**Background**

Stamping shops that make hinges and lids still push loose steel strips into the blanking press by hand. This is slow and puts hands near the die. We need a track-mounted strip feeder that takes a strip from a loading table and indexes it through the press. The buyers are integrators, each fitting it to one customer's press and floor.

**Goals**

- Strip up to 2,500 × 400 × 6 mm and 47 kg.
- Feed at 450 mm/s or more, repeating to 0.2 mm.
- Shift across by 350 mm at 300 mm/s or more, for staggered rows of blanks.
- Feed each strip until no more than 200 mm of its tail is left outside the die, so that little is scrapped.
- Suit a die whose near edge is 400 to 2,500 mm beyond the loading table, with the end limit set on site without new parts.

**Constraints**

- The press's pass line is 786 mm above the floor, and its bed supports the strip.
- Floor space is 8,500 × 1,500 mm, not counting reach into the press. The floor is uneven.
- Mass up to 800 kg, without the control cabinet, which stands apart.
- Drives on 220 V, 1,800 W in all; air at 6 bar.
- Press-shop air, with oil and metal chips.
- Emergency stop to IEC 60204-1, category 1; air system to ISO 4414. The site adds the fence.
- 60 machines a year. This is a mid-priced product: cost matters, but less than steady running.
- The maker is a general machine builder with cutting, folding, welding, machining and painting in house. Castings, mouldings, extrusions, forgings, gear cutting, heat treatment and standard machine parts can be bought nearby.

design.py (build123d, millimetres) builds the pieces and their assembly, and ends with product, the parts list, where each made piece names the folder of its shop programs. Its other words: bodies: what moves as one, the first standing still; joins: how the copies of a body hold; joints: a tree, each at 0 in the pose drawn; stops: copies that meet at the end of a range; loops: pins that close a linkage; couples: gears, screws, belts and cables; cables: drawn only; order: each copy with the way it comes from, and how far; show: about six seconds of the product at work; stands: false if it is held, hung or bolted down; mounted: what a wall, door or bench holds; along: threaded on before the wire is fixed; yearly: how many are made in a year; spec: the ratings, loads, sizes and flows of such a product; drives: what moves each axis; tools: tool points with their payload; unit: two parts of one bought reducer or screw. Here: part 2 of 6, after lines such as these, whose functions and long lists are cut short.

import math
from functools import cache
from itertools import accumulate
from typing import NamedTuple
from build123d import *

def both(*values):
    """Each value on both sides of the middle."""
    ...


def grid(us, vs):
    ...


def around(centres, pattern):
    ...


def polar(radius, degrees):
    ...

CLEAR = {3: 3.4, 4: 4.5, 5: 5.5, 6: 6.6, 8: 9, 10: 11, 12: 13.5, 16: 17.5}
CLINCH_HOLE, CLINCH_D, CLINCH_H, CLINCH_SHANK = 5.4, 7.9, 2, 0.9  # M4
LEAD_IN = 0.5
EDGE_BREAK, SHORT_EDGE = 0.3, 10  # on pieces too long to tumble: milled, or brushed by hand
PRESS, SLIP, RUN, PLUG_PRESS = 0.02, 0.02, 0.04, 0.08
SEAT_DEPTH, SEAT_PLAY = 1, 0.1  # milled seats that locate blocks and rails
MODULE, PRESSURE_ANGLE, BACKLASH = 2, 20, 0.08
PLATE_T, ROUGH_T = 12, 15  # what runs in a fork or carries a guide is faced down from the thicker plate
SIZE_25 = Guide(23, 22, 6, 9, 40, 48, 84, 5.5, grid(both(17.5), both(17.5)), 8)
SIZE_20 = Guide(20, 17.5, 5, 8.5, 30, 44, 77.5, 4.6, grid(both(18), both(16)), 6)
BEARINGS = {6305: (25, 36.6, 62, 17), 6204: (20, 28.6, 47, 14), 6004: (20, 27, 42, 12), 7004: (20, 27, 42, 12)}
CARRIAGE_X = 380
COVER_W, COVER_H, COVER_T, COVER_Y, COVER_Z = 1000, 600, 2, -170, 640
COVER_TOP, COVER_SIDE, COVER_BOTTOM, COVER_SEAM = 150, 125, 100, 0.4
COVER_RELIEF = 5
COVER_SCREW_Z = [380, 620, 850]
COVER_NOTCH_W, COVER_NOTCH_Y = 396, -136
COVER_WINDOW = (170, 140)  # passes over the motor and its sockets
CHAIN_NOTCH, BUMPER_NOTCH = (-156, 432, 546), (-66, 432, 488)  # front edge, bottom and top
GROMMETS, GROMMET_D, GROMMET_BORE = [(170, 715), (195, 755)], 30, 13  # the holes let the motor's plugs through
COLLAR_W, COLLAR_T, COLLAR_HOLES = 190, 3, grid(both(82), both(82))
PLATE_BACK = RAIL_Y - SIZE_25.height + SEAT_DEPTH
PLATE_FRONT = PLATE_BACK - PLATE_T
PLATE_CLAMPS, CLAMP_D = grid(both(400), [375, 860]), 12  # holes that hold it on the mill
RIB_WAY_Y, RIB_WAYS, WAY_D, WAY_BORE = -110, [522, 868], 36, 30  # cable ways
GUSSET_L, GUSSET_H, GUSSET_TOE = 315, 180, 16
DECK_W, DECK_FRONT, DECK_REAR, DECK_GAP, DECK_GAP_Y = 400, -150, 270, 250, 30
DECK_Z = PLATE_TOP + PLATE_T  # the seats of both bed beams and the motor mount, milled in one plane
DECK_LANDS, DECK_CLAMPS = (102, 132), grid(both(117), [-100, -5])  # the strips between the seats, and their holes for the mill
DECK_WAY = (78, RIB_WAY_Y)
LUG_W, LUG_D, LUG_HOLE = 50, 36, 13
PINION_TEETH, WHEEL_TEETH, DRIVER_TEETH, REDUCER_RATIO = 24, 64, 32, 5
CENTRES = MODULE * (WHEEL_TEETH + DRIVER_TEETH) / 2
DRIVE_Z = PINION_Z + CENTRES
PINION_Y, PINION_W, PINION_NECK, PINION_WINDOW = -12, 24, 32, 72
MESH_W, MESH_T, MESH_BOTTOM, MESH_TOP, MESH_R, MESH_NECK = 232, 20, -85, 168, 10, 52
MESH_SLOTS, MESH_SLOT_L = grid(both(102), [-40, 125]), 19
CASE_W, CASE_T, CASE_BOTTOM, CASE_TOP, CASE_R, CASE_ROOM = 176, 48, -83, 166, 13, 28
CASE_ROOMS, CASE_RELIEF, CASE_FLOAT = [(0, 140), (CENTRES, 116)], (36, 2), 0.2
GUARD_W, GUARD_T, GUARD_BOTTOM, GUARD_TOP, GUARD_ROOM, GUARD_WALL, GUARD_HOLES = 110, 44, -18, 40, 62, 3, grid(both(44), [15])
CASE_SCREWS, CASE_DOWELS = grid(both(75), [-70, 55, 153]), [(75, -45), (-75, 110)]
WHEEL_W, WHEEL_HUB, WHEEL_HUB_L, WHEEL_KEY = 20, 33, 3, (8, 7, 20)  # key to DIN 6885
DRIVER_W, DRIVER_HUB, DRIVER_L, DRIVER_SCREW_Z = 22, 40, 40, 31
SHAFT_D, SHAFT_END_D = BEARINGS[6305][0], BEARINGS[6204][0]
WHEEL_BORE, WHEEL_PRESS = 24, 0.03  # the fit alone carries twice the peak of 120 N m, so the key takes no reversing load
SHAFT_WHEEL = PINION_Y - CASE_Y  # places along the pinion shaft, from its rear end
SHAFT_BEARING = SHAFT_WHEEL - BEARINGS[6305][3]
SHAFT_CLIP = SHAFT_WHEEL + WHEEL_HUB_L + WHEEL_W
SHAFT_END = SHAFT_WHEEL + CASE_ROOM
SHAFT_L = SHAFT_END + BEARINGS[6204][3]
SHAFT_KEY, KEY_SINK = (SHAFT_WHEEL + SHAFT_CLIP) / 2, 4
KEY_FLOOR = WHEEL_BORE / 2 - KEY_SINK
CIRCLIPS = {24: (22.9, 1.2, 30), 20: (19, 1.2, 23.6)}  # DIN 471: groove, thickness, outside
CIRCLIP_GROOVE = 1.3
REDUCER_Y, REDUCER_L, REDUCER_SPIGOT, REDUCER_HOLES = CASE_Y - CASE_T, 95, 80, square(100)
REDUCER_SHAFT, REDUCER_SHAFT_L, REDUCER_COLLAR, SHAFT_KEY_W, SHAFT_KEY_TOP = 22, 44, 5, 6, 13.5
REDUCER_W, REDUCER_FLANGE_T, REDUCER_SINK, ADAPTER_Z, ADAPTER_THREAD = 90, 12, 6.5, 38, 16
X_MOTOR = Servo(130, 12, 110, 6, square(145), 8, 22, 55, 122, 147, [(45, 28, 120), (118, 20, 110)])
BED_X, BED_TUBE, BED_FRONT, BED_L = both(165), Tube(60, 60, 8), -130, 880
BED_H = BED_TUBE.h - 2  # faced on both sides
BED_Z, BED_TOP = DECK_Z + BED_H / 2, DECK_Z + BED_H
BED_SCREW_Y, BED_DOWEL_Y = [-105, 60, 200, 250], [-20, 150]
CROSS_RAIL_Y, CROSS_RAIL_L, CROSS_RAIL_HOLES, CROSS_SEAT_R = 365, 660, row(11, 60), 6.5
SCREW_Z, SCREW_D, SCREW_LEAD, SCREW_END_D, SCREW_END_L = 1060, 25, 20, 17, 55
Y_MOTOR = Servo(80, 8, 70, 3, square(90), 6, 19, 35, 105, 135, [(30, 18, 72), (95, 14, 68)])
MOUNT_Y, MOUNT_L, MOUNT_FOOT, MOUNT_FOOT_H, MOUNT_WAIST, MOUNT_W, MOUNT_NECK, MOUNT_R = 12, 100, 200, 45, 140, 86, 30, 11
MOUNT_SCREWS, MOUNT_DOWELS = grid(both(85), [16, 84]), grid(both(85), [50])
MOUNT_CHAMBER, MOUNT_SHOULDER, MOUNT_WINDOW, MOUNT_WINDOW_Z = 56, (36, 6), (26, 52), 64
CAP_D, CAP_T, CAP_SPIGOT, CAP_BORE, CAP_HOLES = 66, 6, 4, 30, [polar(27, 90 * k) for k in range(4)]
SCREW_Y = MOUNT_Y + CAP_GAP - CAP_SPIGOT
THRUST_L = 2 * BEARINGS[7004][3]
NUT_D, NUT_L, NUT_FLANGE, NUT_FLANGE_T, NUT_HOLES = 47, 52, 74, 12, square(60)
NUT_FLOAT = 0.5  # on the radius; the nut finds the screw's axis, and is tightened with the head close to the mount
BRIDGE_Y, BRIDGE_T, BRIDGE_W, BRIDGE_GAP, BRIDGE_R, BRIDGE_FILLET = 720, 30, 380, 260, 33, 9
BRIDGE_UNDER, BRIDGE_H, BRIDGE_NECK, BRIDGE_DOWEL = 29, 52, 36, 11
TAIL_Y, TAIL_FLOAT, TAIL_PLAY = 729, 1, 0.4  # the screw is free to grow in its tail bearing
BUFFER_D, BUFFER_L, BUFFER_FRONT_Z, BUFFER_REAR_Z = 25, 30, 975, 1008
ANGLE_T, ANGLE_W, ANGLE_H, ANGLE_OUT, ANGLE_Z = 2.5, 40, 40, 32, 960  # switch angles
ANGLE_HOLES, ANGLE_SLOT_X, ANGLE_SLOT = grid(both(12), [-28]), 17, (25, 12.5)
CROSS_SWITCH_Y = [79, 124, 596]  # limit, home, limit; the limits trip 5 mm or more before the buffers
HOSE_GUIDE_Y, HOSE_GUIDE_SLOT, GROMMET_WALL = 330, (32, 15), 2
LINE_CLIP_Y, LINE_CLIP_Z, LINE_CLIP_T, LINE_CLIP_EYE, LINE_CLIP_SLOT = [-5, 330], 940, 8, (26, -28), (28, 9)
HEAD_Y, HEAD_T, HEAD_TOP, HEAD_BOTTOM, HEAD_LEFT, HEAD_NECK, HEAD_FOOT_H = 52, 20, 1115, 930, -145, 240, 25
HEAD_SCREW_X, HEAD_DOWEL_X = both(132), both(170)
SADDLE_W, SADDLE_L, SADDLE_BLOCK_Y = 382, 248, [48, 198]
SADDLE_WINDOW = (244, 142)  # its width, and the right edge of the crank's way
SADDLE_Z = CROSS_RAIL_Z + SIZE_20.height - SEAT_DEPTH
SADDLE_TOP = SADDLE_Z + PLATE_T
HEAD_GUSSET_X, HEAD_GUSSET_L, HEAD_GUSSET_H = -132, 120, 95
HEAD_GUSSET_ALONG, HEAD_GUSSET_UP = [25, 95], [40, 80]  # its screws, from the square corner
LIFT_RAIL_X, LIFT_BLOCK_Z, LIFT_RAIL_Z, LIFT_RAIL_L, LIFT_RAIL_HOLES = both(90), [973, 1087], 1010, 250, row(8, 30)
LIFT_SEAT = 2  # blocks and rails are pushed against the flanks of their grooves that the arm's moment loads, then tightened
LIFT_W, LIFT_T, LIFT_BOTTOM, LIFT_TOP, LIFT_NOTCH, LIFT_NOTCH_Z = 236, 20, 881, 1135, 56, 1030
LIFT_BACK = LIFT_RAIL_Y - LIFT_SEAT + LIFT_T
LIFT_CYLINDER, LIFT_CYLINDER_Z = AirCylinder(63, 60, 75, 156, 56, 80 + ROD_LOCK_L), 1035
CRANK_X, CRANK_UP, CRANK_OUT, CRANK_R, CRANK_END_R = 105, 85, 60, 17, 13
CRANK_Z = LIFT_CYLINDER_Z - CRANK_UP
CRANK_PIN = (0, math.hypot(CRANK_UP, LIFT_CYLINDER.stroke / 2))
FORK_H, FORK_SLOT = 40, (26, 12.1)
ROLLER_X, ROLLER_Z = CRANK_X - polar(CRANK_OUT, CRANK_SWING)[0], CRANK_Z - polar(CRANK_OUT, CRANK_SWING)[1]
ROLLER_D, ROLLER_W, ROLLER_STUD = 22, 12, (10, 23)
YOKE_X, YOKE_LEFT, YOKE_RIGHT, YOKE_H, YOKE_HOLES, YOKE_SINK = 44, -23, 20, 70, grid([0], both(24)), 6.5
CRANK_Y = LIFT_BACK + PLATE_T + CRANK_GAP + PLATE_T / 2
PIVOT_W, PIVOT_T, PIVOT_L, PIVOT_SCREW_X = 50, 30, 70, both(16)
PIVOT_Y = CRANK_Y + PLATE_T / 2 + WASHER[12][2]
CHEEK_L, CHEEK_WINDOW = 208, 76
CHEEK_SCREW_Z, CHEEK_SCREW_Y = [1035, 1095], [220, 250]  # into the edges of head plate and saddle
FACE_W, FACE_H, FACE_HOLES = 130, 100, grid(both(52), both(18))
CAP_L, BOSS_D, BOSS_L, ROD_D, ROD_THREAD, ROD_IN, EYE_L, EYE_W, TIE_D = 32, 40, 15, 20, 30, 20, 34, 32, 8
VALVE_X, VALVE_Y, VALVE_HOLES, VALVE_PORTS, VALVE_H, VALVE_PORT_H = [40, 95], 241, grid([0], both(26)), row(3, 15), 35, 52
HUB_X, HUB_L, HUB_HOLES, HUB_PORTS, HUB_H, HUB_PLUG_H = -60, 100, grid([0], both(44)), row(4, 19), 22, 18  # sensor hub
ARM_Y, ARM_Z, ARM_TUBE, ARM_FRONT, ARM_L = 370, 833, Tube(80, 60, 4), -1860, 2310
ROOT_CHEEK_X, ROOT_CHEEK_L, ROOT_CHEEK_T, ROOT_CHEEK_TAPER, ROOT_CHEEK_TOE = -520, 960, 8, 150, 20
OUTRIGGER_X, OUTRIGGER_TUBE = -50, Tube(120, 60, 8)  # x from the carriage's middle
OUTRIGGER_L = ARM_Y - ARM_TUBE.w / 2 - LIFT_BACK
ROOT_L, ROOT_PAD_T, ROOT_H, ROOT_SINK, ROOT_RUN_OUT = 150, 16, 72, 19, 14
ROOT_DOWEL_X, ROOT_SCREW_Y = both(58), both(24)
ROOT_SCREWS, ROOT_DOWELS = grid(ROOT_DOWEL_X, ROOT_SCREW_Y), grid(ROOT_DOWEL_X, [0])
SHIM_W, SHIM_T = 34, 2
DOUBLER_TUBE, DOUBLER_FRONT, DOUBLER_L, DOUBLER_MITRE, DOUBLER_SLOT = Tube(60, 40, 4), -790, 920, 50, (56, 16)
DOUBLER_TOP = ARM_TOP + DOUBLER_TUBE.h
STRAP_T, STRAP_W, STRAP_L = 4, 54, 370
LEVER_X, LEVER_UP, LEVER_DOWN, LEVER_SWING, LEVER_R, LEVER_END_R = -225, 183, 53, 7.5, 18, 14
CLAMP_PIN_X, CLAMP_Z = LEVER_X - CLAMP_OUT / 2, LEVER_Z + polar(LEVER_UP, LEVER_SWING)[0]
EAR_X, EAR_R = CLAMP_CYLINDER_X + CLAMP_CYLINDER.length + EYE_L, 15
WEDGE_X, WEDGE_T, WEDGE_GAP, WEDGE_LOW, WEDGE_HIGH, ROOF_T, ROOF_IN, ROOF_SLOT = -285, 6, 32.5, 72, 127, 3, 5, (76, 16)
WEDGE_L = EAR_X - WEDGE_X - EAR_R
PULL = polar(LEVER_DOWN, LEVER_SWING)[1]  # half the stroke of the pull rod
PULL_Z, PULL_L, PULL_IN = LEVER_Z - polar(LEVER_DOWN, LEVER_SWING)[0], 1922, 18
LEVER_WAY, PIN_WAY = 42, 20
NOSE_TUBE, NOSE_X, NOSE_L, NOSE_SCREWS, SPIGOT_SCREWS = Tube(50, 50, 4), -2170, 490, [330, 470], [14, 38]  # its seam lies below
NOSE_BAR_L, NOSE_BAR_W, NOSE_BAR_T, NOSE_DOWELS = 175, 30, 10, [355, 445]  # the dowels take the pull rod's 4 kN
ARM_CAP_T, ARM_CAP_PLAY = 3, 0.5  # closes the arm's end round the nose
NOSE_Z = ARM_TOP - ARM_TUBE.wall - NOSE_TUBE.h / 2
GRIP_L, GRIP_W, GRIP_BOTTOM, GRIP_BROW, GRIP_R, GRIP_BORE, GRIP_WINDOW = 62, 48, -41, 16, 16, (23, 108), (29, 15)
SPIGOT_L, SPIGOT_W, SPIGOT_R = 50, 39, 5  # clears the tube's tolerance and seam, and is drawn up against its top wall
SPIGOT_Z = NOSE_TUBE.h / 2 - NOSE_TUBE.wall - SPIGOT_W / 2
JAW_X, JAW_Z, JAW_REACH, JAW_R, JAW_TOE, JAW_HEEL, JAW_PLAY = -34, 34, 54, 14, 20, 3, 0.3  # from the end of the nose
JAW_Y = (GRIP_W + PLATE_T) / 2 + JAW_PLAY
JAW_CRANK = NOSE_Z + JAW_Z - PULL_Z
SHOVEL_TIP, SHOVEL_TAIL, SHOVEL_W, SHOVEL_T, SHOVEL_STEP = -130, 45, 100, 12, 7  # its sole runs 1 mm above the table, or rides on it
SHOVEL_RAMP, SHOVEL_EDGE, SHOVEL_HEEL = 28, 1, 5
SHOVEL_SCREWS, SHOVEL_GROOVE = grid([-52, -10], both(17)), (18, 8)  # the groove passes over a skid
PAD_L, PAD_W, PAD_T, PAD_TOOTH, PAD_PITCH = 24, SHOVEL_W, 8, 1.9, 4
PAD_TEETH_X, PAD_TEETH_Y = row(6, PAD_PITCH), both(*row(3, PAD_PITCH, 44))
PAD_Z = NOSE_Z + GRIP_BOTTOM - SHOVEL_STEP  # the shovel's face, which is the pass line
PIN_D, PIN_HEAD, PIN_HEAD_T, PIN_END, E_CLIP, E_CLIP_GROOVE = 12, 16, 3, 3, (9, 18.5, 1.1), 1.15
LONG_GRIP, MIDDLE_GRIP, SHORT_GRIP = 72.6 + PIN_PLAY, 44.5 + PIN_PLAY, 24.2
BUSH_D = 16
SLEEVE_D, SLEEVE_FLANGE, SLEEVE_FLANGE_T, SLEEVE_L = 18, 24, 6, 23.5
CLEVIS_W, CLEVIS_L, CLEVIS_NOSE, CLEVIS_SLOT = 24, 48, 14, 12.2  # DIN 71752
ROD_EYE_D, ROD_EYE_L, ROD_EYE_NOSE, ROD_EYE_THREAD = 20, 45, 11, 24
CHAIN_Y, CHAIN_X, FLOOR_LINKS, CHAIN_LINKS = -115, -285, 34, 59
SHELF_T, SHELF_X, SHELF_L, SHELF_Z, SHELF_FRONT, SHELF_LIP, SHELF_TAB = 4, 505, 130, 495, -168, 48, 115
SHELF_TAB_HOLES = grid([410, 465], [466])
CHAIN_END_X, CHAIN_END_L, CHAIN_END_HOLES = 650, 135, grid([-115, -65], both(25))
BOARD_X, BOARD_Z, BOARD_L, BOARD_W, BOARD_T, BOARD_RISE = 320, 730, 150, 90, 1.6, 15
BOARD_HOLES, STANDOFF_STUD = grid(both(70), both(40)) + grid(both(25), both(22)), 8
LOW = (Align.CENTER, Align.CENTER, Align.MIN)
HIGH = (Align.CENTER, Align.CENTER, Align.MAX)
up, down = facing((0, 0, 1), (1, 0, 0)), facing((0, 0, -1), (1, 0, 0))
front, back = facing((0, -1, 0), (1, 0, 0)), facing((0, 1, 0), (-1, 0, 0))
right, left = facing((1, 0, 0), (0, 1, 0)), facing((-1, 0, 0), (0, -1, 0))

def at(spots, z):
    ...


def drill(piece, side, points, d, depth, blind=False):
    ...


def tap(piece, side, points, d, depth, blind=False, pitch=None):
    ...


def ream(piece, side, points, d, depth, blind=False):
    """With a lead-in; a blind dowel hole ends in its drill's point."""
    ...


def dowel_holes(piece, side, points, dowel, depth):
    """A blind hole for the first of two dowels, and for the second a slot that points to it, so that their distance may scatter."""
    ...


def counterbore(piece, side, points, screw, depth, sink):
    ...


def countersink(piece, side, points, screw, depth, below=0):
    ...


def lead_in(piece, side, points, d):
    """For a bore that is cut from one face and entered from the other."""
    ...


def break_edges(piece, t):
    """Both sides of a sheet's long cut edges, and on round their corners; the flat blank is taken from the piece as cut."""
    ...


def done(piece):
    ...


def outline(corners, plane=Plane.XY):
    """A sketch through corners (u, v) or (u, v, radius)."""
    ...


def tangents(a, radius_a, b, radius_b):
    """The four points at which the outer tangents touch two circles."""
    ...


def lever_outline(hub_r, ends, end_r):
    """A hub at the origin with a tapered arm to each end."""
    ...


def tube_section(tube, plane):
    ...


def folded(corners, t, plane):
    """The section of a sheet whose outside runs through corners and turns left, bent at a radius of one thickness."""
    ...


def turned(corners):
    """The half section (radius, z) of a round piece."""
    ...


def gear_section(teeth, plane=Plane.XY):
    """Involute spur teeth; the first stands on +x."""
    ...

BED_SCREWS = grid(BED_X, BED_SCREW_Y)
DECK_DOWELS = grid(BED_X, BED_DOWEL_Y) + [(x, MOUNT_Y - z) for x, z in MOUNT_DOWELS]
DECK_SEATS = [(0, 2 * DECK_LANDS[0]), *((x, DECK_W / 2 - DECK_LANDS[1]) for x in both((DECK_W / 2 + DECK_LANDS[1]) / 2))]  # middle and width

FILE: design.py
def make_deck():
    """Its front corners stand back for the plugs of the bed beams."""
    half, gap, land = DECK_W / 2, DECK_GAP / 2, DECK_LANDS[1]
    flank = [(land, DECK_FRONT, 4), (land, BED_FRONT, 2), (half, BED_FRONT, 4), (half, DECK_REAR, 6), (gap, DECK_REAR, 6), (gap, DECK_GAP_Y, 8)]
    with BuildPart() as piece:
        extrude(outline(flank + [(-u, *rest) for u, *rest in flank[::-1]]), ROUGH_T)
        break_edges(piece, ROUGH_T)
        for x, width in DECK_SEATS:
            with Locations((x, 0, PLATE_T)):
                Box(width, 2 * DECK_REAR, ROUGH_T, align=LOW, mode=Mode.SUBTRACT)
        with Locations(*DECK_CLAMPS):
            Hole(CLAMP_D / 2)
        drill(piece, up, [(*DECK_WAY, PLATE_T)], WAY_D, PLATE_T)
        drill(piece, up, at(BED_SCREWS, PLATE_T), CLEAR[8], PLATE_T)
        tap(piece, up, [(x, MOUNT_Y - z, PLATE_T) for x, z in MOUNT_SCREWS], 8, PLATE_T)
        ream(piece, up, at(DECK_DOWELS, PLATE_T), 8 - PRESS, PLATE_T)
    return done(piece)


def make_lug():
    """Two meet the bumpers, one carries the jack screw."""
    with BuildPart() as piece:
        extrude(outline([(-LUG_W / 2, 0), (LUG_W / 2, 0), (LUG_W / 2, LUG_D, 6), (-LUG_W / 2, LUG_D, 6)]), PLATE_T)
        tap(piece, up, [(0, LUG_HOLE, PLATE_T)], 8, PLATE_T)
    return done(piece)


def make_cover():
    """A folded pan; its origin is the middle of the face, and its flanges point along -z."""
    bend, half_w, half_h = 2 * COVER_T, COVER_W / 2, COVER_H / 2
    drive = (0, DRIVE_Z - COVER_Z)
    with BuildPart() as piece:
        extrude(folded([(half_w, -COVER_SIDE), (half_w, 0), (-half_w, 0), (-half_w, -COVER_SIDE)], COVER_T, Plane.XZ), half_h - bend, both=True)
        extrude(folded([(half_h, -COVER_TOP), (half_h, 0), (-half_h, 0), (-half_h, -COVER_BOTTOM)], COVER_T, Plane.YZ), half_w - bend, both=True)
        with Locations(*at(grid(both(half_w - COVER_T / 2), [0]), -bend)):  # the sides reach on to close the corners
            Box(COVER_T, COVER_H - 2 * COVER_T - 2 * COVER_SEAM, COVER_SIDE - bend, align=HIGH)
        with Locations(*grid(both(half_w), both(half_h))):  # reliefs where the bends meet
            Box(2 * COVER_RELIEF, 2 * COVER_RELIEF, bend, align=HIGH, mode=Mode.SUBTRACT)
        with BuildSketch(Plane(back(0, half_h, COVER_Y - COVER_NOTCH_Y - COVER_TOP / 2))):
            RectangleRounded(COVER_NOTCH_W, COVER_TOP, 4)
        extrude(amount=-COVER_T, mode=Mode.SUBTRACT)
        for side, x, (y, bottom, top) in ((right, half_w, CHAIN_NOTCH), (left, -half_w, BUMPER_NOTCH)):
            with BuildSketch(Plane(side(x, (bottom + top) / 2 - COVER_Z, COVER_Y - y - COVER_SIDE / 2))):
                RectangleRounded(top - bottom, COVER_SIDE, 4)
            extrude(amount=-COVER_T, mode=Mode.SUBTRACT)
            drill(piece, side, [(x, z - COVER_Z, COVER_Y - PLATE_BACK + PLATE_T / 2) for z in COVER_SCREW_Z], CLEAR[5], COVER_T)
        with BuildSketch():
            with Locations(drive):
                RectangleRounded(*COVER_WINDOW, 6)
        extrude(amount=-COVER_T, mode=Mode.SUBTRACT)
        drill(piece, up, [(x, z - COVER_Z, 0) for x, z in GROMMETS], GROMMET_D, COVER_T)
        drill(piece, up, at(around([drive], COLLAR_HOLES), 0), CLINCH_HOLE, COVER_T)
        break_edges(piece, COVER_T)
    return done(piece)


def make_collar():
    """Two of these halves close the cover's window round the reducer."""
    with BuildPart() as piece:
        with BuildSketch():
            RectangleRounded(COLLAR_W, COLLAR_W, 4)
            RectangleRounded(X_MOTOR.flange + 4, X_MOTOR.flange + 4, 6, mode=Mode.SUBTRACT)
            split(bisect_by=Plane.ZX.offset(COVER_SEAM))
        extrude(amount=COLLAR_T)
        drill(piece, up, at([(u, v) for u, v in COLLAR_HOLES if v > 0], COLLAR_T), CLEAR[4], COLLAR_T)
    return done(piece)


def make_chain_shelf():
    """A channel whose rear web runs on behind the cover; its origin is the top rear corner at the cover."""
    width = SHELF_FRONT - PLATE_FRONT
    with BuildPart() as piece:
        extrude(folded([(0, -SHELF_LIP), (0, 0), (width, 0), (width, -SHELF_LIP)], SHELF_T, Plane.YZ), SHELF_L, dir=(1, 0, 0))
        tab = [(0, -SHELF_LIP), (0, -2.5 * SHELF_T), (-SHELF_TAB, -2.5 * SHELF_T, 5), (-SHELF_TAB, -SHELF_LIP, 5)]
        extrude(outline(tab, Plane.XZ), SHELF_T, dir=(0, -1, 0))
        drill(piece, front, [(x - SHELF_X, -SHELF_T, z - SHELF_Z) for x, z in SHELF_TAB_HOLES], CLEAR[8], SHELF_T)
        drill(piece, up, at(around([(CHAIN_END_X - SHELF_X, CHAIN_Y - PLATE_FRONT)], CHAIN_END_HOLES), 0), CLEAR[6], SHELF_T)
    return done(piece)


def make_junction_board():
    with BuildPart() as piece:
        with BuildSketch():
            Rectangle(BOARD_L, BOARD_W)
        extrude(amount=BOARD_T)
        drill(piece, up, at(BOARD_HOLES, BOARD_T), 3.2, BOARD_T)
    return done(piece)


# ================================================================ Travel drive
def make_mesh_plate():
    """Slides on its slots to set the pinion into the rack; its origin is the pinion's axis."""
    _, _, outside, width = BEARINGS[6305]
    with BuildPart() as piece:
        with BuildSketch():
            with Locations((0, (MESH_BOTTOM + MESH_TOP) / 2)):
                RectangleRounded(MESH_W, MESH_TOP - MESH_BOTTOM, MESH_R)
            with Locations(*MESH_SLOTS):
                SlotOverall(MESH_SLOT_L, CLEAR[10], rotation=90, mode=Mode.SUBTRACT)
            Circle(MESH_NECK / 2, mode=Mode.SUBTRACT)
        extrude(amount=MESH_T)
        ream(piece, up, [(0, 0, MESH_T)], outside - PRESS, width, blind=True)  # N7 seat of the 6305 bearing, which locates the shaft
        tap(piece, up, at(CASE_SCREWS, MESH_T), 6, MESH_T)
        ream(piece, up, at(CASE_DOWELS, MESH_T), 6 - PRESS, MESH_T)
    return done(piece)


def make_gear_case():
    """Holds the spur stage in grease for life, shut with flange sealant; its origin is the pinion's axis on the open face."""
    _, _, outside, width = BEARINGS[6204]
    with BuildPart() as piece:
        with BuildSketch():
            with Locations((0, (CASE_BOTTOM + CASE_TOP) / 2)):
                RectangleRounded(CASE_W, CASE_TOP - CASE_BOTTOM, CASE_R)
        extrude(amount=CASE_T)
        with BuildSketch():
            for v, d in CASE_ROOMS:
                with Locations((0, v)):
                    Circle(d / 2)
        extrude(amount=CASE_ROOM, mode=Mode.SUBTRACT)
        ream(piece, down, [(0, 0, CASE_ROOM)], outside, width + CASE_FLOAT, blind=True)  # seat of the 6204 bearing
        Cylinder(CASE_RELIEF[0] / 2, CASE_ROOM + width + CASE_RELIEF[1], align=LOW, mode=Mode.SUBTRACT)
        ream(piece, down, [(0, CENTRES, CASE_ROOM)], REDUCER_SPIGOT, CASE_T - CASE_ROOM)
        lead_in(piece, up, [(0, CENTRES, CASE_T)], REDUCER_SPIGOT)
        counterbore(piece, down, at(around([(0, CENTRES)], REDUCER_HOLES), CASE_ROOM), 6, CASE_T - CASE_ROOM, REDUCER_SINK)
        drill(piece, down, at(CASE_SCREWS, 0), CLEAR[6], CASE_T)
        dowel_holes(piece, down, at(CASE_DOWELS, 0), 6, 14)
    return done(piece)


def make_pinion_guard():
    """Reaches to 4 mm above the rack; its origin is the pinion's axis, on the carriage plate."""
    with BuildPart() as piece:
        with BuildSketch():
            with Locations((0, (GUARD_BOTTOM + GUARD_TOP) / 2)):
                RectangleRounded(GUARD_W, GUARD_TOP - GUARD_BOTTOM, 5)
        extrude(amount=GUARD_T)
        with BuildSketch():
            SlotCenterPoint((0, GUARD_BOTTOM), (0, 0), GUARD_ROOM)
        extrude(amount=GUARD_T - GUARD_WALL, mode=Mode.SUBTRACT)
        drill(piece, down, at(GUARD_HOLES, 0), CLEAR[5], GUARD_T)
    return done(piece)


PINION_TIP, WHEEL_TIP, DRIVER_TIP = (MODULE * (teeth + 2) for teeth in (PINION_TEETH, WHEEL_TEETH, DRIVER_TEETH))
SHAFT_SEATS = [(SHAFT_D + PRESS / 2, SHAFT_BEARING, SHAFT_WHEEL), (WHEEL_BORE + WHEEL_PRESS, SHAFT_WHEEL, SHAFT_END), (SHAFT_END_D + PRESS / 2, SHAFT_END, SHAFT_L)]


def make_pinion_shaft():
    (bearing, _, _), (wheel, _, _), (end, _, _) = SHAFT_SEATS
    with BuildPart() as piece:
        extrude(gear_section(PINION_TEETH), PINION_W)
        revolve(turned([(0, PINION_W), (PINION_NECK / 2, PINION_W), (PINION_NECK / 2, SHAFT_BEARING), (bearing / 2, SHAFT_BEARING),
                        (bearing / 2, SHAFT_WHEEL - LEAD_IN), (wheel / 2, SHAFT_WHEEL), (wheel / 2, SHAFT_END - LEAD_IN), (wheel / 2 - LEAD_IN, SHAFT_END),
                        (end / 2, SHAFT_END), (end / 2, SHAFT_L - 1), (end / 2 - 1, SHAFT_L), (0, SHAFT_L)]), Axis.Z)
        with BuildSketch(Plane.XY.offset(SHAFT_CLIP)):
            Circle(SHAFT_D)
            Circle(CIRCLIPS[WHEEL_BORE][0] / 2, mode=Mode.SUBTRACT)
        extrude(amount=CIRCLIP_GROOVE, mode=Mode.SUBTRACT)
        with BuildSketch(Plane(right(KEY_FLOOR, 0, SHAFT_KEY))):
            SlotOverall(WHEEL_KEY[2], WHEEL_KEY[0], rotation=90)
        extrude(amount=2 * KEY_SINK, mode=Mode.SUBTRACT)
    return done(piece)


WHEEL_KEYWAY = KEY_FLOOR + WHEEL_KEY[1] + 0.3
DRIVER_KEYWAY = SHAFT_KEY_TOP + 0.3


def make_gear_wheel():
    length = WHEEL_HUB_L + WHEEL_W
    with BuildPart() as piece:
        extrude(gear_section(WHEEL_TEETH, Plane.XY.offset(WHEEL_HUB_L)), WHEEL_W)
        Cylinder(WHEEL_HUB / 2, WHEEL_HUB_L, align=LOW)
        with Locations(down()):
            CounterSinkHole(WHEEL_BORE / 2, WHEEL_BORE / 2 + LEAD_IN, length, 90)
        Box(WHEEL_KEYWAY, WHEEL_KEY[0], length, align=(Align.MIN, Align.CENTER, Align.MIN), mode=Mode.SUBTRACT)
    return done(piece)


def make_drive_gear():
    with BuildPart() as piece:
        extrude(gear_section(DRIVER_TEETH), DRIVER_W)
        Cylinder(DRIVER_HUB / 2, DRIVER_L, align=LOW)
        with Locations(up(0, 0, DRIVER_L)):
            CounterSinkHole(REDUCER_SHAFT / 2, REDUCER_SHAFT / 2 + LEAD_IN, DRIVER_L, 90)
        Box(DRIVER_KEYWAY, SHAFT_KEY_W, DRIVER_L, align=(Align.MIN, Align.CENTER, Align.MIN), mode=Mode.SUBTRACT)
        tap(piece, right, [(DRIVER_HUB / 2, 0, DRIVER_SCREW_Z)], 5, DRIVER_HUB / 2 - DRIVER_KEYWAY)
    return done(piece)


# ================================================================ Cross bed
BED_MIDDLE = BED_FRONT + BED_L / 2
CROSS_SEAT_L = CROSS_RAIL_L + 2 * CROSS_SEAT_R
BRIDGE_SCREW_Y = BRIDGE_Y + BRIDGE_T / 2


def make_bed_beam():
    """Left and right are alike, so both side walls are tapped; its origin is the middle of the tube."""
    half_w, half_h, wall = BED_TUBE.w / 2, BED_H / 2, BED_TUBE.wall - (BED_TUBE.h - BED_H) / 2
    with BuildPart() as piece:
        extrude(tube_section(BED_TUBE, Plane.XZ), BED_L / 2, both=True)
        Box(2 * BED_TUBE.w, 2 * BED_L, BED_H, mode=Mode.INTERSECT)
        with BuildSketch(Plane.XY.offset(half_h)):
            with Locations((0, CROSS_RAIL_Y - BED_MIDDLE)):
                RectangleRounded(SIZE_20.rail_w + SEAT_PLAY, CROSS_SEAT_L, CROSS_SEAT_R)
        extrude(amount=-SEAT_DEPTH, mode=Mode.SUBTRACT)
        tap(piece, up, [(0, CROSS_RAIL_Y + y - BED_MIDDLE, half_h - SEAT_DEPTH) for y in CROSS_RAIL_HOLES], 5, wall - SEAT_DEPTH)
        tap(piece, up, [(0, BRIDGE_SCREW_Y - BED_MIDDLE, half_h)], 8, wall)
        ream(piece, up, [(BRIDGE_DOWEL, BRIDGE_SCREW_Y - BED_MIDDLE, half_h)], 6 - PRESS, wall)
        tap(piece, down, [(0, y - BED_MIDDLE, -half_h) for y in BED_SCREW_Y], 8, wall)
        ream(piece, down, [(0, y - BED_MIDDLE, -half_h) for y in BED_DOWEL_Y], 8 + SLIP, wall)
        for side, x, angles, clips in ((right, half_w, CROSS_SWITCH_Y, LINE_CLIP_Y), (left, -half_w, [HOSE_GUIDE_Y], LINE_CLIP_Y[:1])):
            spots = around(grid(angles, [ANGLE_Z]), ANGLE_HOLES) + grid(clips, [LINE_CLIP_Z])
            tap(piece, side, [(x, y - BED_MIDDLE, z - BED_Z) for y, z in spots], 4, BED_TUBE.wall)
    return done(piece)


MOUNT_SEAT = MOUNT_Y - SCREW_Y + THRUST_L
MOUNT_BASE = DECK_Z - SCREW_Z


def make_motor_mount():
    """Carries the cross motor and the screw's thrust bearings; its origin is the screw's axis on the rear face."""
    step, half = MOUNT_BASE + MOUNT_FOOT_H, MOUNT_W / 2
    flank = [(MOUNT_FOOT / 2, MOUNT_BASE), (MOUNT_FOOT / 2, step, 3), (MOUNT_WAIST / 2 - 6, step, MOUNT_R), (half, -MOUNT_NECK, 40), (half, half, 8)]
    with BuildPart() as piece:
        extrude(outline(flank + [(-u, *rest) for u, *rest in flank[::-1]]), MOUNT_L)
        Cylinder(MOUNT_SHOULDER[0] / 2, MOUNT_L, align=LOW, mode=Mode.SUBTRACT)
        with Locations(up(0, 0, MOUNT_L)):
            Hole(MOUNT_CHAMBER / 2, MOUNT_L - MOUNT_SEAT - MOUNT_SHOULDER[1])
        with BuildSketch(Plane(back(0, half, MOUNT_WINDOW_Z))):  # for the coupling's screws
            SlotOverall(MOUNT_WINDOW[1], MOUNT_WINDOW[0], rotation=90)
        extrude(amount=-half, mode=Mode.SUBTRACT)
        ream(piece, up, [(0, 0, MOUNT_L)], Y_MOTOR.spigot, Y_MOTOR.spigot_l + 1, blind=True)  # 80 mm servo flange
        tap(piece, up, at(Y_MOTOR.holes, MOUNT_L), Y_MOTOR.screw, 14, blind=True)
        ream(piece, down, [(0, 0, 0)], BEARINGS[7004][2], MOUNT_SEAT, blind=True)  # seat of two 7004 bearings
        tap(piece, down, at(CAP_HOLES, 0), 5, 12, blind=True)
        tap(piece, down, [(0, BUFFER_FRONT_Z - SCREW_Z, 0)], 10, 14, blind=True)
        drill(piece, back, [(u, step, z) for u, z in MOUNT_SCREWS], CLEAR[8], MOUNT_FOOT_H)
        ream(piece, front, [(u, MOUNT_BASE, z) for u, z in MOUNT_DOWELS], 8 + SLIP, 10, blind=True)
    return done(piece)


CAP_SPIGOT_D = BEARINGS[7004][2] - RUN


def make_bearing_cap():
    spigot = CAP_SPIGOT_D / 2
    with BuildPart() as piece:
        revolve(turned([(CAP_BORE / 2, -CAP_T), (CAP_D / 2, -CAP_T), (CAP_D / 2, 0), (spigot, 0), (spigot, CAP_SPIGOT - LEAD_IN),
                        (spigot - LEAD_IN, CAP_SPIGOT), (CAP_BORE / 2, CAP_SPIGOT)]), Axis.Z)
        drill(piece, down, at(CAP_HOLES, -CAP_T), CLEAR[5], CAP_T)
    return done(piece)


BRIDGE_BASE = BED_TOP - SCREW_Z
BRIDGE_SEAT = BRIDGE_Y + BRIDGE_T - TAIL_Y - TAIL_FLOAT


def make_tail_bridge():
    """Ties the bed's far ends and lets the outrigger pass below; its origin is the screw's axis on the rear face."""
    under, top = BRIDGE_BASE + BRIDGE_UNDER, BRIDGE_BASE + BRIDGE_H
    flank = [(BRIDGE_GAP / 2, under, BRIDGE_FILLET), (BRIDGE_GAP / 2, BRIDGE_BASE), (BRIDGE_W / 2, BRIDGE_BASE), (BRIDGE_W / 2, top, 5),
             (BRIDGE_R, top, BRIDGE_FILLET), (BRIDGE_R, BRIDGE_R, BRIDGE_R - 3)]
    with BuildPart() as piece:
        extrude(outline(flank + [(-u, *rest) for u, *rest in flank[::-1]]), BRIDGE_T)
        Cylinder(BRIDGE_NECK / 2, BRIDGE_T, align=LOW, mode=Mode.SUBTRACT)
        ream(piece, down, [(0, 0, 0)], BEARINGS[6004][2] - PRESS, BRIDGE_SEAT, blind=True)  # seat of the 6004 bearing, which stops on the shoulder
        tap(piece, up, [(0, BUFFER_REAR_Z - SCREW_Z, BRIDGE_T)], 6, 14, blind=True)
        drill(piece, back, [(x, top, BRIDGE_T / 2) for x in BED_X], CLEAR[8], BRIDGE_H)
        ream(piece, back, [(x + BRIDGE_DOWEL, top, BRIDGE_T / 2) for x in BED_X], 6 + SLIP, BRIDGE_H)
    return done(piece)


def slotted_angle(slot):
    """Its origin is the top of the bend, on the beam's side."""
    with BuildPart() as piece:
        extrude(folded([(ANGLE_OUT, 0), (0, 0), (0, -ANGLE_H)], ANGLE_T, Plane.XZ), ANGLE_W / 2, both=True)
        with BuildSketch():
            with Locations((ANGLE_SLOT_X, 0)):
                SlotOverall(*slot, rotation=90)
        extrude(amount=-ANGLE_T, mode=Mode.SUBTRACT)
        drill(piece, right, [(ANGLE_T, y, z) for y, z in ANGLE_HOLES], CLEAR[4], ANGLE_T)
    return done(piece)


def make_switch_angle():
    return slotted_angle(ANGLE_SLOT)


def make_hose_guide():
    """Holds the foot of the three loops to the head, in an oval grommet."""
    return slotted_angle(HOSE_GUIDE_SLOT)


# ================================================================ Head and lift
ACROSS_20 = [(v, u) for u, v in SIZE_20.holes]  # for blocks that run along a piece's y
SADDLE_SCREWS = around(grid(BED_X, SADDLE_BLOCK_Y), ACROSS_20)
LIFT_BLOCK_SCREWS = around(grid(LIFT_RAIL_X, [z - SCREW_Z for z in LIFT_BLOCK_Z]), SIZE_25.holes)
VALVE_SCREWS = around(grid(VALVE_X, [VALVE_Y - HEAD_Y]), VALVE_HOLES)
HUB_SCREWS = around([(HUB_X, VALVE_Y - HEAD_Y)], HUB_HOLES)
HEAD_SCREWS, HEAD_DOWELS = grid(HEAD_SCREW_X, [HEAD_T / 2]), grid(HEAD_DOWEL_X, [HEAD_T / 2])
GUSSET_FOOT_SCREWS = grid([HEAD_GUSSET_X], [HEAD_T + u for u in HEAD_GUSSET_ALONG])
GUSSET_FACE_SCREWS = grid([HEAD_GUSSET_X], [SADDLE_TOP - SCREW_Z + v for v in HEAD_GUSSET_UP])
PIVOT_DOWEL = (CRANK_X, PIVOT_Y + PIVOT_T / 2 - HEAD_Y)
PIVOT_SCREWS = around([PIVOT_DOWEL], grid(PIVOT_SCREW_X, [0]))
SADDLE_EDGE_Z = (SEAT_DEPTH + PLATE_T) / 2
CHEEK_HEAD_SCREWS = [(HEAD_Y + HEAD_T / 2 - CRANK_Y, z - LIFT_CYLINDER_Z) for z in CHEEK_SCREW_Z]
CHEEK_SADDLE_SCREWS = [(y - CRANK_Y, SADDLE_Z + SADDLE_EDGE_Z - LIFT_CYLINDER_Z) for y in CHEEK_SCREW_Y]
CROSS_GROOVE = SIZE_20.block_w + 2 * SEAT_PLAY
BLOCK_GROOVE, RAIL_GROOVE = SIZE_25.block_w + 2 * SEAT_PLAY, SIZE_25.rail_w + 2 * SEAT_PLAY


def make_saddle():
    """Its origin is the middle of the front edge, on the underside."""
    half, neck, way = SADDLE_W / 2, SADDLE_WINDOW[0] / 2, SADDLE_WINDOW[1]
    step, rear = LIFT_BACK - HEAD_Y, PIVOT_Y - HEAD_Y
    with BuildPart() as piece:
        extrude(outline([(neck, 0), (half, 0), (half, SADDLE_L, 6), (-half, SADDLE_L, 6), (-half, 0, 6), (-neck, 0), (-neck, rear, 4),
                         (way, rear, 4), (way, step, 4), (neck, step, 4)]), PLATE_T)
        break_edges(piece, PLATE_T)
        with Locations(*grid(BED_X, [SADDLE_L / 2])):
            Box(CROSS_GROOVE, SADDLE_L, SEAT_DEPTH, align=LOW, mode=Mode.SUBTRACT)
        drill(piece, down, at(SADDLE_SCREWS, 0), CLEAR[5], PLATE_T)
        drill(piece, down, at(GUSSET_FOOT_SCREWS, 0), CLEAR[6], PLATE_T)
        drill(piece, down, at(PIVOT_SCREWS, 0), CLEAR[8], PLATE_T)
        drill(piece, down, at(HEAD_SCREWS, 0), CLEAR[10], PLATE_T)
        ream(piece, up, at([*HEAD_DOWELS, PIVOT_DOWEL], PLATE_T), 8 - PRESS, PLATE_T)
        tap(piece, down, at(VALVE_SCREWS + HUB_SCREWS, 0), 4, PLATE_T)
        tap(piece, right, [(half, y - HEAD_Y, SADDLE_EDGE_Z) for y in CHEEK_SCREW_Y], 6, 16, blind=True)
    return done(piece)


def make_head_plate():
    """Stands on the saddle and hangs through it, with the ball nut and the lift's blocks; its origin is the screw's axis on the rear face."""
    half, neck, bottom, shoulder, top = SADDLE_W / 2, HEAD_NECK / 2, HEAD_BOTTOM - SCREW_Z, SADDLE_TOP - SCREW_Z, HEAD_TOP - SCREW_Z
    with BuildPart() as piece:
        extrude(outline([(-neck, bottom, 5), (neck, bottom, 5), (neck, shoulder), (half, shoulder), (half, top), (HEAD_LEFT, top, 6),
                         (HEAD_LEFT, shoulder + HEAD_FOOT_H, 10), (-half, shoulder + HEAD_FOOT_H, 6), (-half, shoulder), (-neck, shoulder)]), HEAD_T)
        break_edges(piece, HEAD_T)
        with Locations(*grid(LIFT_RAIL_X, [(bottom + top) / 2])):
            Box(BLOCK_GROOVE, top - bottom, LIFT_SEAT, align=LOW, mode=Mode.SUBTRACT)
        ream(piece, up, [(0, 0, HEAD_T)], NUT_D + 2 * NUT_FLOAT, HEAD_T)
        drill(piece, down, at(NUT_HOLES + LIFT_BLOCK_SCREWS + GUSSET_FACE_SCREWS, 0), CLEAR[6], HEAD_T)
        tap(piece, front, [(x, shoulder, z) for x, z in HEAD_SCREWS], 10, 22, blind=True)
        dowel_holes(piece, front, [(x, shoulder, z) for x, z in HEAD_DOWELS[::-1]], 8, 12)  # the round hole lies next to the cheek
        tap(piece, right, [(half, z - SCREW_Z, HEAD_T / 2) for z in CHEEK_SCREW_Z], 8, 16, blind=True)
    return done(piece)


def make_head_gusset():
    """Holds the head plate square to the saddle; its origin is the square corner."""
    with BuildPart() as piece:
        extrude(outline([(0, 0), (HEAD_GUSSET_L, 0), (HEAD_GUSSET_L, GUSSET_TOE, 5), (GUSSET_TOE, HEAD_GUSSET_H, 5), (0, HEAD_GUSSET_H)]), PLATE_T)
        tap(piece, front, at(grid(HEAD_GUSSET_ALONG, [0]), PLATE_T / 2), 6, 16, blind=True)
        tap(piece, left, at(grid([0], HEAD_GUSSET_UP), PLATE_T / 2), 6, 16, blind=True)
    return done(piece)

def make_head_cheek():
    """Its origin is the lift cylinder's axis."""
    first, bottom, top = HEAD_Y - CRANK_Y, -FACE_H / 2, HEAD_TOP - LIFT_CYLINDER_Z
    with BuildPart() as piece:
        extrude(outline([(first, bottom, 4), (first + CHEEK_L, bottom, 4), (first + CHEEK_L, 0, 20), (FACE_W / 2, FACE_H / 2, 20),
                         (first + 2 * HEAD_T, top, 20), (first, top, 4)]), PLATE_T)
        with BuildSketch():
            RectangleRounded(CHEEK_WINDOW, CHEEK_WINDOW, 8)
        extrude(amount=PLATE_T, mode=Mode.SUBTRACT)
        tap(piece, up, at(FACE_HOLES, PLATE_T), 8, PLATE_T)
        drill(piece, up, at(CHEEK_HEAD_SCREWS, PLATE_T), CLEAR[8], PLATE_T)
        drill(piece, up, at(CHEEK_SADDLE_SCREWS, PLATE_T), CLEAR[6], PLATE_T)
    return done(piece)


def tie_rods(cylinder):
    return grid(both(cylinder.tie / 2), both(cylinder.tie / 2))


def make_cylinder_flange():
    """Its lower edge is also the target of the cross feed's switches."""
    with BuildPart() as piece:
        with BuildSketch():
            RectangleRounded(FACE_W, FACE_H, 5)
            Circle(BOSS_D / 2 + 0.25, mode=Mode.SUBTRACT)
        extrude(amount=PLATE_T)
        drill(piece, up, at(FACE_HOLES + tie_rods(LIFT_CYLINDER), PLATE_T), CLEAR[8], PLATE_T)
    return done(piece)


def make_pivot_block():
    """Its origin is the crank's axis on the front face."""
    top = SADDLE_Z - CRANK_Z
    with BuildPart() as piece:
        with Locations((0, top - PIVOT_L / 2)):
            Box(PIVOT_W, PIVOT_L, PIVOT_T, align=HIGH)
        ream(piece, down, [(0, 0, -PIVOT_T)], PIN_D, PIVOT_T)
        tap(piece, back, [(x, top, -PIVOT_T / 2) for x in PIVOT_SCREW_X], 8, 16, blind=True)
        ream(piece, back, [(0, top, -PIVOT_T / 2)], 8 + SLIP, 12, blind=True)
    return done(piece)


def make_bell_crank():
    with BuildPart() as piece:
        extrude(lever_outline(CRANK_R, [CRANK_PIN, (-CRANK_OUT, 0)], CRANK_END_R), PLATE_T)
        ream(piece, up, at([(0, 0), CRANK_PIN], PLATE_T), BUSH_D - PRESS, PLATE_T)
        ream(piece, up, [(-CRANK_OUT, 0, PLATE_T)], ROLLER_STUD[0], PLATE_T)
    return done(piece)


def make_lift_fork():
    """The crank's pin rises and falls in its upright, greased slot, so the piston rod is loaded along its axis; its origin is the middle of the slot."""
    with BuildPart() as piece:
        with Locations((0, 0, CLEVIS_NOSE)):
            Box(CLEVIS_W, FORK_H, CLEVIS_NOSE + CLEVIS_L, align=HIGH)
            Box(CLEVIS_SLOT, FORK_H, CLEVIS_NOSE + CLEVIS_L / 2, align=HIGH, mode=Mode.SUBTRACT)
        chamfer(piece.edges().group_by(Axis.Z)[-1], LEAD_IN)
        with BuildSketch(Plane.YZ):
            SlotOverall(*FORK_SLOT)
        extrude(amount=CLEVIS_W, both=True, mode=Mode.SUBTRACT)
        tap(piece, down, [(0, 0, -CLEVIS_L)], 12, CLEVIS_L / 2)
    return done(piece)


LIFT_RAIL_SCREWS = grid(LIFT_RAIL_X, LIFT_RAIL_HOLES)
YOKE_SCREWS = around([(YOKE_X, ROLLER_Z - LIFT_RAIL_Z)], YOKE_HOLES)


def make_lift_plate():
    """Its origin is midway between the rails, on the rear face; the notch clears the ball screw and lets the nut's screws in."""
    with BuildPart() as piece:
        with BuildSketch():
            with Locations((0, (LIFT_BOTTOM + LIFT_TOP) / 2 - LIFT_RAIL_Z)):
                RectangleRounded(LIFT_W, LIFT_TOP - LIFT_BOTTOM, 5)
            with Locations((0, LIFT_TOP - LIFT_RAIL_Z)):
                SlotCenterToCenter(2 * (LIFT_TOP - LIFT_NOTCH_Z), LIFT_NOTCH, rotation=90, mode=Mode.SUBTRACT)
        extrude(amount=LIFT_T)
        with Locations(*at(grid(LIFT_RAIL_X, [0]), LIFT_T)):
            Box(RAIL_GROOVE, 2 * LIFT_RAIL_L, LIFT_SEAT, align=HIGH, mode=Mode.SUBTRACT)
        tap(piece, up, at(LIFT_RAIL_SCREWS, LIFT_T - LIFT_SEAT), 6, LIFT_T - LIFT_SEAT)
        tap(piece, up, at(YOKE_SCREWS, LIFT_T), 6, LIFT_T)
    return done(piece)


YOKE_SLOT = ROLLER_D + SEAT_PLAY


def make_yoke():
    """The crank's roller runs in its slot; its origin is the centre of the slot's round end."""
    with BuildPart() as piece:
        with BuildSketch():
            with Locations(((YOKE_LEFT + YOKE_RIGHT) / 2, 0)):
                RectangleRounded(YOKE_RIGHT - YOKE_LEFT, YOKE_H, 3)
            SlotCenterPoint((YOKE_RIGHT, 0), (0, 0), YOKE_SLOT, mode=Mode.SUBTRACT)
        extrude(amount=PLATE_T)
        counterbore(piece, down, at(YOKE_HOLES, 0), 6, PLATE_T, YOKE_SINK)
    return done(piece)


def make_outrigger():
    """Takes the arm's moment in torsion, welded all round at both ends."""
    with BuildPart() as piece:
        extrude(tube_section(OUTRIGGER_TUBE, Plane.XZ), -OUTRIGGER_L)
        drill(piece, down, [(0, OUTRIGGER_L / 2, -OUTRIGGER_TUBE.h / 2)], 5, OUTRIGGER_TUBE.wall)  # vent for welding
    return done(piece)


def make_root_plate():
    """A solid block that closes the outrigger, so that its section cannot rack; its origin is the middle of the underside."""
    with BuildPart() as piece:
        Box(ROOT_L, ARM_TUBE.w, ROOT_H, align=LOW)
        counterbore(piece, up, at(ROOT_SCREWS, ROOT_H), 12, ROOT_H, ROOT_SINK)
        ream(piece, down, at(ROOT_DOWELS, 0), 12 + SLIP, 14, blind=True)
    return done(piece)


def make_root_shim():
    with BuildPart() as piece:
        with BuildSketch():
            RectangleRounded(SHIM_W, ARM_TUBE.w, 3)
        extrude(amount=SHIM_T)
        drill(piece, up, at(grid([0], [0, *ROOT_SCREW_Y]), SHIM_T), CLEAR[12], SHIM_T)
    return done(piece)


# ================================================================ Arm and clamps
ROOT_X = CARRIAGE_X + OUTRIGGER_X


def make_arm():
    """Its origin is the middle of the open end; the holes under the root pad let its taps and reamers run out."""
    half, wall, lever = ARM_TUBE.h / 2, ARM_TUBE.wall, LEVER_X - ARM_FRONT
    with BuildPart() as piece:
        extrude(tube_section(ARM_TUBE, Plane.YZ), ARM_L)
        drill(piece, up, [(NOSE_X + x - ARM_FRONT, 0, half) for x in NOSE_SCREWS], CLEAR[8], wall)
        ream(piece, up, [(NOSE_X + x - ARM_FRONT, 0, half) for x in NOSE_DOWELS], 8 + SLIP, wall)
        for side, x, z in ((up, lever, half), (down, lever + PULL, -half)):  # the lever comes in above, its clip below
            drill(piece, side, [(x, 0, z)], LEVER_WAY, wall)
        for side, y in zip((front, back), both(ARM_TUBE.w / 2)):
            drill(piece, side, [(lever + PULL, y, PULL_Z - ARM_Z)], PIN_WAY, wall)
        drill(piece, up, at(around([(ROOT_X - ARM_FRONT, 0)], ROOT_SCREWS + ROOT_DOWELS), half), ROOT_RUN_OUT, wall)
    return done(piece)


def make_arm_cap():
    """Its origin is the arm's axis."""
    with BuildPart() as piece:
        with BuildSketch():
            RectangleRounded(ARM_TUBE.w, ARM_TUBE.h, 2 * ARM_TUBE.wall)
            with Locations((0, NOSE_Z - ARM_Z)):
                RectangleRounded(NOSE_TUBE.w + 2 * ARM_CAP_PLAY, NOSE_TUBE.h + 2 * ARM_CAP_PLAY, NOSE_TUBE.wall, mode=Mode.SUBTRACT)
        extrude(amount=ARM_CAP_T)
    return done(piece)


def make_root_cheek():
    """One on each side of the arm, from the root on past the doubler's end and the lever's holes; its origin is the middle of its toe."""
    toe, half = ROOT_CHEEK_TOE / 2, ARM_TUBE.h / 2
    flank = [(0, -toe, 8), (ROOT_CHEEK_TAPER, -half, 100), (ROOT_CHEEK_L, -half, 8)]
    with BuildPart() as piece:
        extrude(outline(flank + [(u, -v, radius) for u, v, radius in flank[::-1]]), ROOT_CHEEK_T)
        break_edges(piece, ROOT_CHEEK_T)
        drill(piece, up, [(LEVER_X + PULL - ROOT_CHEEK_X, PULL_Z - ARM_Z, ROOT_CHEEK_T)], PIN_WAY, ROOT_CHEEK_T)
    return done(piece)


def make_root_pad():
    with BuildPart() as piece:
        Box(ROOT_L, ARM_TUBE.w, ROOT_PAD_T, align=LOW)
        tap(piece, up, at(ROOT_SCREWS, ROOT_PAD_T), 12, ROOT_PAD_T)
        ream(piece, up, at(ROOT_DOWELS, ROOT_PAD_T), 12 - PRESS, ROOT_PAD_T)
    return done(piece)


DOUBLER_LEVER = LEVER_X - DOUBLER_FRONT


def make_doubler():
    """Stiffens the arm and carries the lever; its origin is the middle of the mitre."""
    along, upward = polar(1, -DOUBLER_MITRE)
    with BuildPart() as piece:
        extrude(tube_section(DOUBLER_TUBE, Plane.YZ.offset(DOUBLER_L)), -DOUBLER_L - DOUBLER_TUBE.h)
        split(bisect_by=Plane((0, 0, 0), z_dir=(along, 0, upward)), keep=Keep.TOP)
        chamfer(piece.faces().sort_by(Axis.X)[-1].edges(), EDGE_BREAK)  # the mitre is welded shut
        with BuildSketch():
            with Locations((DOUBLER_LEVER, 0)):
                SlotOverall(*DOUBLER_SLOT)
        extrude(amount=DOUBLER_TUBE.h, both=True, mode=Mode.SUBTRACT)
        ream(piece, front, [(DOUBLER_LEVER, -DOUBLER_TUBE.w / 2, 0)], SLEEVE_D, DOUBLER_TUBE.w)
    return done(piece)


STRAP_X = DOUBLER_FRONT - DOUBLER_TUBE.h / 2 * math.tan(math.radians(DOUBLER_MITRE))


def make_strap():
    """Lies on the arm and rises to close the doubler's mitre; its origin is the bend, on the underside."""
    ramp = polar((DOUBLER_TUBE.h - STRAP_T) / polar(1, DOUBLER_MITRE)[0], 90 - DOUBLER_MITRE)
    with BuildPart() as piece:
        extrude(folded([(-STRAP_L, 0), (0, 0), ramp], STRAP_T, Plane.XZ), STRAP_W / 2, both=True)
        break_edges(piece, STRAP_T)
    return done(piece)


def make_wedge_cheek():
    """Its origin is the lower front corner; the ear carries the clamp cylinder."""
    ear = (EAR_X - WEDGE_X, CLAMP_Z - DOUBLER_TOP)
    rear = ear[0] + EAR_R
    with BuildPart() as piece:
        extrude(outline([(0, 0), (rear, 0), (rear, ear[1] + EAR_R, EAR_R - 1), (WEDGE_L, ear[1] + EAR_R, EAR_R - 1), (WEDGE_L, WEDGE_HIGH, 3),
                         (0, WEDGE_LOW, 6)]), WEDGE_T)
        break_edges(piece, WEDGE_T)
        ream(piece, up, [(*ear, WEDGE_T)], PIN_D, WEDGE_T)
    return done(piece)


def make_wedge_roof():
    """Closes the wedge between its cheeks; it shares their origin."""
    slope = (WEDGE_HIGH - WEDGE_LOW) / WEDGE_L
    rear, lever = WEDGE_L + 2 * EAR_R - ROOF_IN, LEVER_X - WEDGE_X
    height = lambda x: WEDGE_LOW - ROOF_IN + slope * x
    with BuildPart() as piece:
        extrude(folded([(rear, 0), (rear, height(rear)), (ROOF_IN, height(ROOF_IN)), (ROOF_IN, 0)], ROOF_T, Plane.XZ), WEDGE_GAP / 2, both=True)
        with BuildSketch(Plane((lever, 0, height(lever)), x_dir=(1, 0, slope), z_dir=(-slope, 0, 1))):
            SlotOverall(*ROOF_SLOT)
        extrude(amount=-ROOF_T, mode=Mode.SUBTRACT)
        break_edges(piece, ROOF_T)
    return done(piece)


LEVER_ENDS = [(0, LEVER_UP), (0, -LEVER_DOWN)]


def make_lever():
    with BuildPart() as piece:
        extrude(lever_outline(LEVER_R, LEVER_ENDS, LEVER_END_R), PLATE_T)
        ream(piece, up, at([(0, 0), *LEVER_ENDS], PLATE_T), BUSH_D - PRESS, PLATE_T)
    return done(piece)


SLEEVE_FIT = SLEEVE_D + PRESS


def make_pivot_sleeve():
    """Two of them carry the lever's pin and centre the lever in the doubler."""
    with BuildPart() as piece:
        revolve(turned([(PIN_D / 2, -SLEEVE_L), (SLEEVE_FIT / 2 - LEAD_IN, -SLEEVE_L), (SLEEVE_FIT / 2, LEAD_IN - SLEEVE_L), (SLEEVE_FIT / 2, 0),
                        (SLEEVE_FLANGE / 2, 0), (SLEEVE_FLANGE / 2, SLEEVE_FLANGE_T), (PIN_D / 2 + LEAD_IN, SLEEVE_FLANGE_T),
                        (PIN_D / 2, SLEEVE_FLANGE_T - LEAD_IN)]), Axis.Z)
    return done(piece)


PIN_FIT = PIN_D - RUN


def pin(grip):
    """A headed pin with a groove for a DIN 6799 clip; its origin is under the head."""
    r, groove, end = PIN_FIT / 2, grip + E_CLIP_GROOVE, grip + E_CLIP_GROOVE + PIN_END
    with BuildPart() as piece:
        revolve(turned([(0, -end), (r - 1, -end), (r, 1 - end), (r, -groove), (E_CLIP[0] / 2, -groove), (E_CLIP[0] / 2, -grip), (r, -grip), (r, 0),
                        (PIN_HEAD / 2, 0), (PIN_HEAD / 2, PIN_HEAD_T), (0, PIN_HEAD_T)]), Axis.Z)
    return done(piece)


def make_long_pin():
    return pin(LONG_GRIP)


def make_middle_pin():
    return pin(MIDDLE_GRIP)


def make_short_pin():
    return pin(SHORT_GRIP)


def make_rod_eye():
    """Its origin is the cross pin."""
    r = ROD_EYE_D / 2
    with BuildPart() as piece:
        revolve(turned([(0, -ROD_EYE_NOSE), (r, -ROD_EYE_NOSE), (r, ROD_EYE_L - 1), (r - 1, ROD_EYE_L), (0, ROD_EYE_L)]), Axis.Z)
        tap(piece, up, [(0, 0, ROD_EYE_L)], 12, ROD_EYE_THREAD, blind=True)
        ream(piece, right, [(r, 0, 0)], PIN_D, ROD_EYE_D)
    return done(piece)


def make_nose():
    """Its origin is the middle of the gripper's end."""
    with BuildPart() as piece:
        extrude(tube_section(NOSE_TUBE, Plane.YZ), NOSE_L)
        drill(piece, up, at(grid(NOSE_SCREWS, [0]), NOSE_TUBE.h / 2), CLEAR[8], NOSE_TUBE.wall)
        ream(piece, up, at(grid(NOSE_DOWELS, [0]), NOSE_TUBE.h / 2), 8 + SLIP, NOSE_TUBE.wall)
        drill(piece, up, at(grid(SPIGOT_SCREWS, [0]), NOSE_TUBE.h / 2), CLEAR[6], NOSE_TUBE.wall)
    return done(piece)


def make_nose_bar():
    """Welded into the nose's rear end to take its screws; its origin is the top of that end."""
    with BuildPart() as piece:
        Box(NOSE_BAR_L, NOSE_BAR_W, NOSE_BAR_T, align=(Align.MAX, Align.CENTER, Align.MAX))
        tap(piece, up, [(x - NOSE_L, 0, 0) for x in NOSE_SCREWS], 8, NOSE_BAR_T)
        ream(piece, up, [(x - NOSE_L, 0, 0) for x in NOSE_DOWELS], 8 - PRESS, NOSE_BAR_T)
    return done(piece)


GRIP_ROD_Z = PULL_Z - NOSE_Z


def make_gripper_body():
    """Its origin is the end of the nose; its front face lies flush with the shovel's step."""
    top = JAW_Z + GRIP_R
    with BuildPart() as piece:
        extrude(outline([(0, GRIP_BOTTOM), (0, top, GRIP_R), (JAW_X - GRIP_R / 2, top, GRIP_R), (-GRIP_L, GRIP_BROW, 6), (-GRIP_L, GRIP_BOTTOM)], Plane.XZ),
                GRIP_W / 2, both=True)
        with BuildSketch(Plane(right(0, 0, SPIGOT_Z))):
            RectangleRounded(SPIGOT_W, SPIGOT_W, SPIGOT_R)
        extrude(amount=SPIGOT_L)
        chamfer(piece.faces().sort_by(Axis.X)[-1].edges(), 1)
        with BuildSketch(Plane(front(JAW_X, 0, GRIP_ROD_Z))):
            SlotOverall(*GRIP_WINDOW)
        extrude(amount=GRIP_W, both=True, mode=Mode.SUBTRACT)
        drill(piece, right, [(SPIGOT_L, 0, GRIP_ROD_Z)], *GRIP_BORE, blind=True)
        ream(piece, front, [(JAW_X, -GRIP_W / 2, JAW_Z)], BUSH_D - PRESS, GRIP_W)
        tap(piece, up, at(grid(SPIGOT_SCREWS, [0]), SPIGOT_Z + SPIGOT_W / 2), 6, SPIGOT_Z + SPIGOT_W / 2 - GRIP_ROD_Z - GRIP_BORE[0] / 2 + 0.5)
        tap(piece, down, at(SHOVEL_SCREWS, GRIP_BOTTOM), 6, 12, blind=True)
    return done(piece)


def make_shovel():
    """The lower jaw, smooth from its edge to the step that stops the strip; its origin is under the end of the nose, on its top face."""
    sole, face = -SHOVEL_T, -SHOVEL_STEP
    with BuildPart() as piece:
        extrude(outline([(SHOVEL_TIP, sole), (SHOVEL_TAIL - SHOVEL_HEEL, sole), (SHOVEL_TAIL, sole + SHOVEL_HEEL), (SHOVEL_TAIL, 0), (-GRIP_L, 0),
                         (-GRIP_L, face), (SHOVEL_TIP + SHOVEL_RAMP, face), (SHOVEL_TIP, sole + SHOVEL_EDGE)], Plane.XZ), SHOVEL_W / 2, both=True)
        with Locations((0, 0, sole)):
            Box(-2 * SHOVEL_TIP, *SHOVEL_GROOVE, align=LOW, mode=Mode.SUBTRACT)
        countersink(piece, down, at(SHOVEL_SCREWS, sole), 6, SHOVEL_T, below=LEAD_IN)
    return done(piece)


JAW_SEAT = PAD_Z + PAD_T - NOSE_Z - JAW_Z


def make_jaw():
    """Its origin is the pivot; the heel behind the seat keeps the pad square."""
    tip, heel, tail = -JAW_REACH - PAD_L / 2, -JAW_REACH + PAD_L / 2 + SEAT_PLAY, (PULL, -JAW_CRANK)
    brow = (tip, JAW_SEAT + JAW_TOE)
    with BuildPart() as piece:
        with BuildSketch():
            add(lever_outline(JAW_R, [tail], JAW_R))
            add(outline([(tip, JAW_SEAT), (heel, JAW_SEAT), (heel, JAW_SEAT - JAW_HEEL), (heel + 6, JAW_SEAT - JAW_HEEL),
                         tangents(tail, JAW_R, (heel + 6, JAW_SEAT - JAW_HEEL), 0)[3], tail, (0, 0), tangents((0, 0), JAW_R, brow, 0)[0], (*brow, 6)]))
        extrude(amount=PLATE_T)
        ream(piece, up, at([(0, 0), tail], PLATE_T), PIN_D, PLATE_T)
        tap(piece, front, [(-JAW_REACH, JAW_SEAT, PLATE_T / 2)], 5, 13, blind=True)
    return done(piece)


PAD_LAND = PAD_T - PAD_TOOTH


def make_grip_pad():
    """A bar across both jaws, with pointed teeth at its ends only; its origin is the middle of its back."""
    with BuildPart() as piece:
        Box(PAD_L, PAD_W, PAD_LAND, align=LOW)
        with BuildSketch(Plane.XY.offset(PAD_LAND), mode=Mode.PRIVATE) as root:
            Rectangle(PAD_PITCH, PAD_PITCH)
        tooth = extrude(root.sketch, PAD_TOOTH, taper=45, mode=Mode.PRIVATE)
        with Locations(*grid(PAD_TEETH_X, PAD_TEETH_Y)):
            add(tooth)
        countersink(piece, up, at(grid([0], both(JAW_Y)), PAD_LAND), 5, PAD_LAND)
    return done(piece)
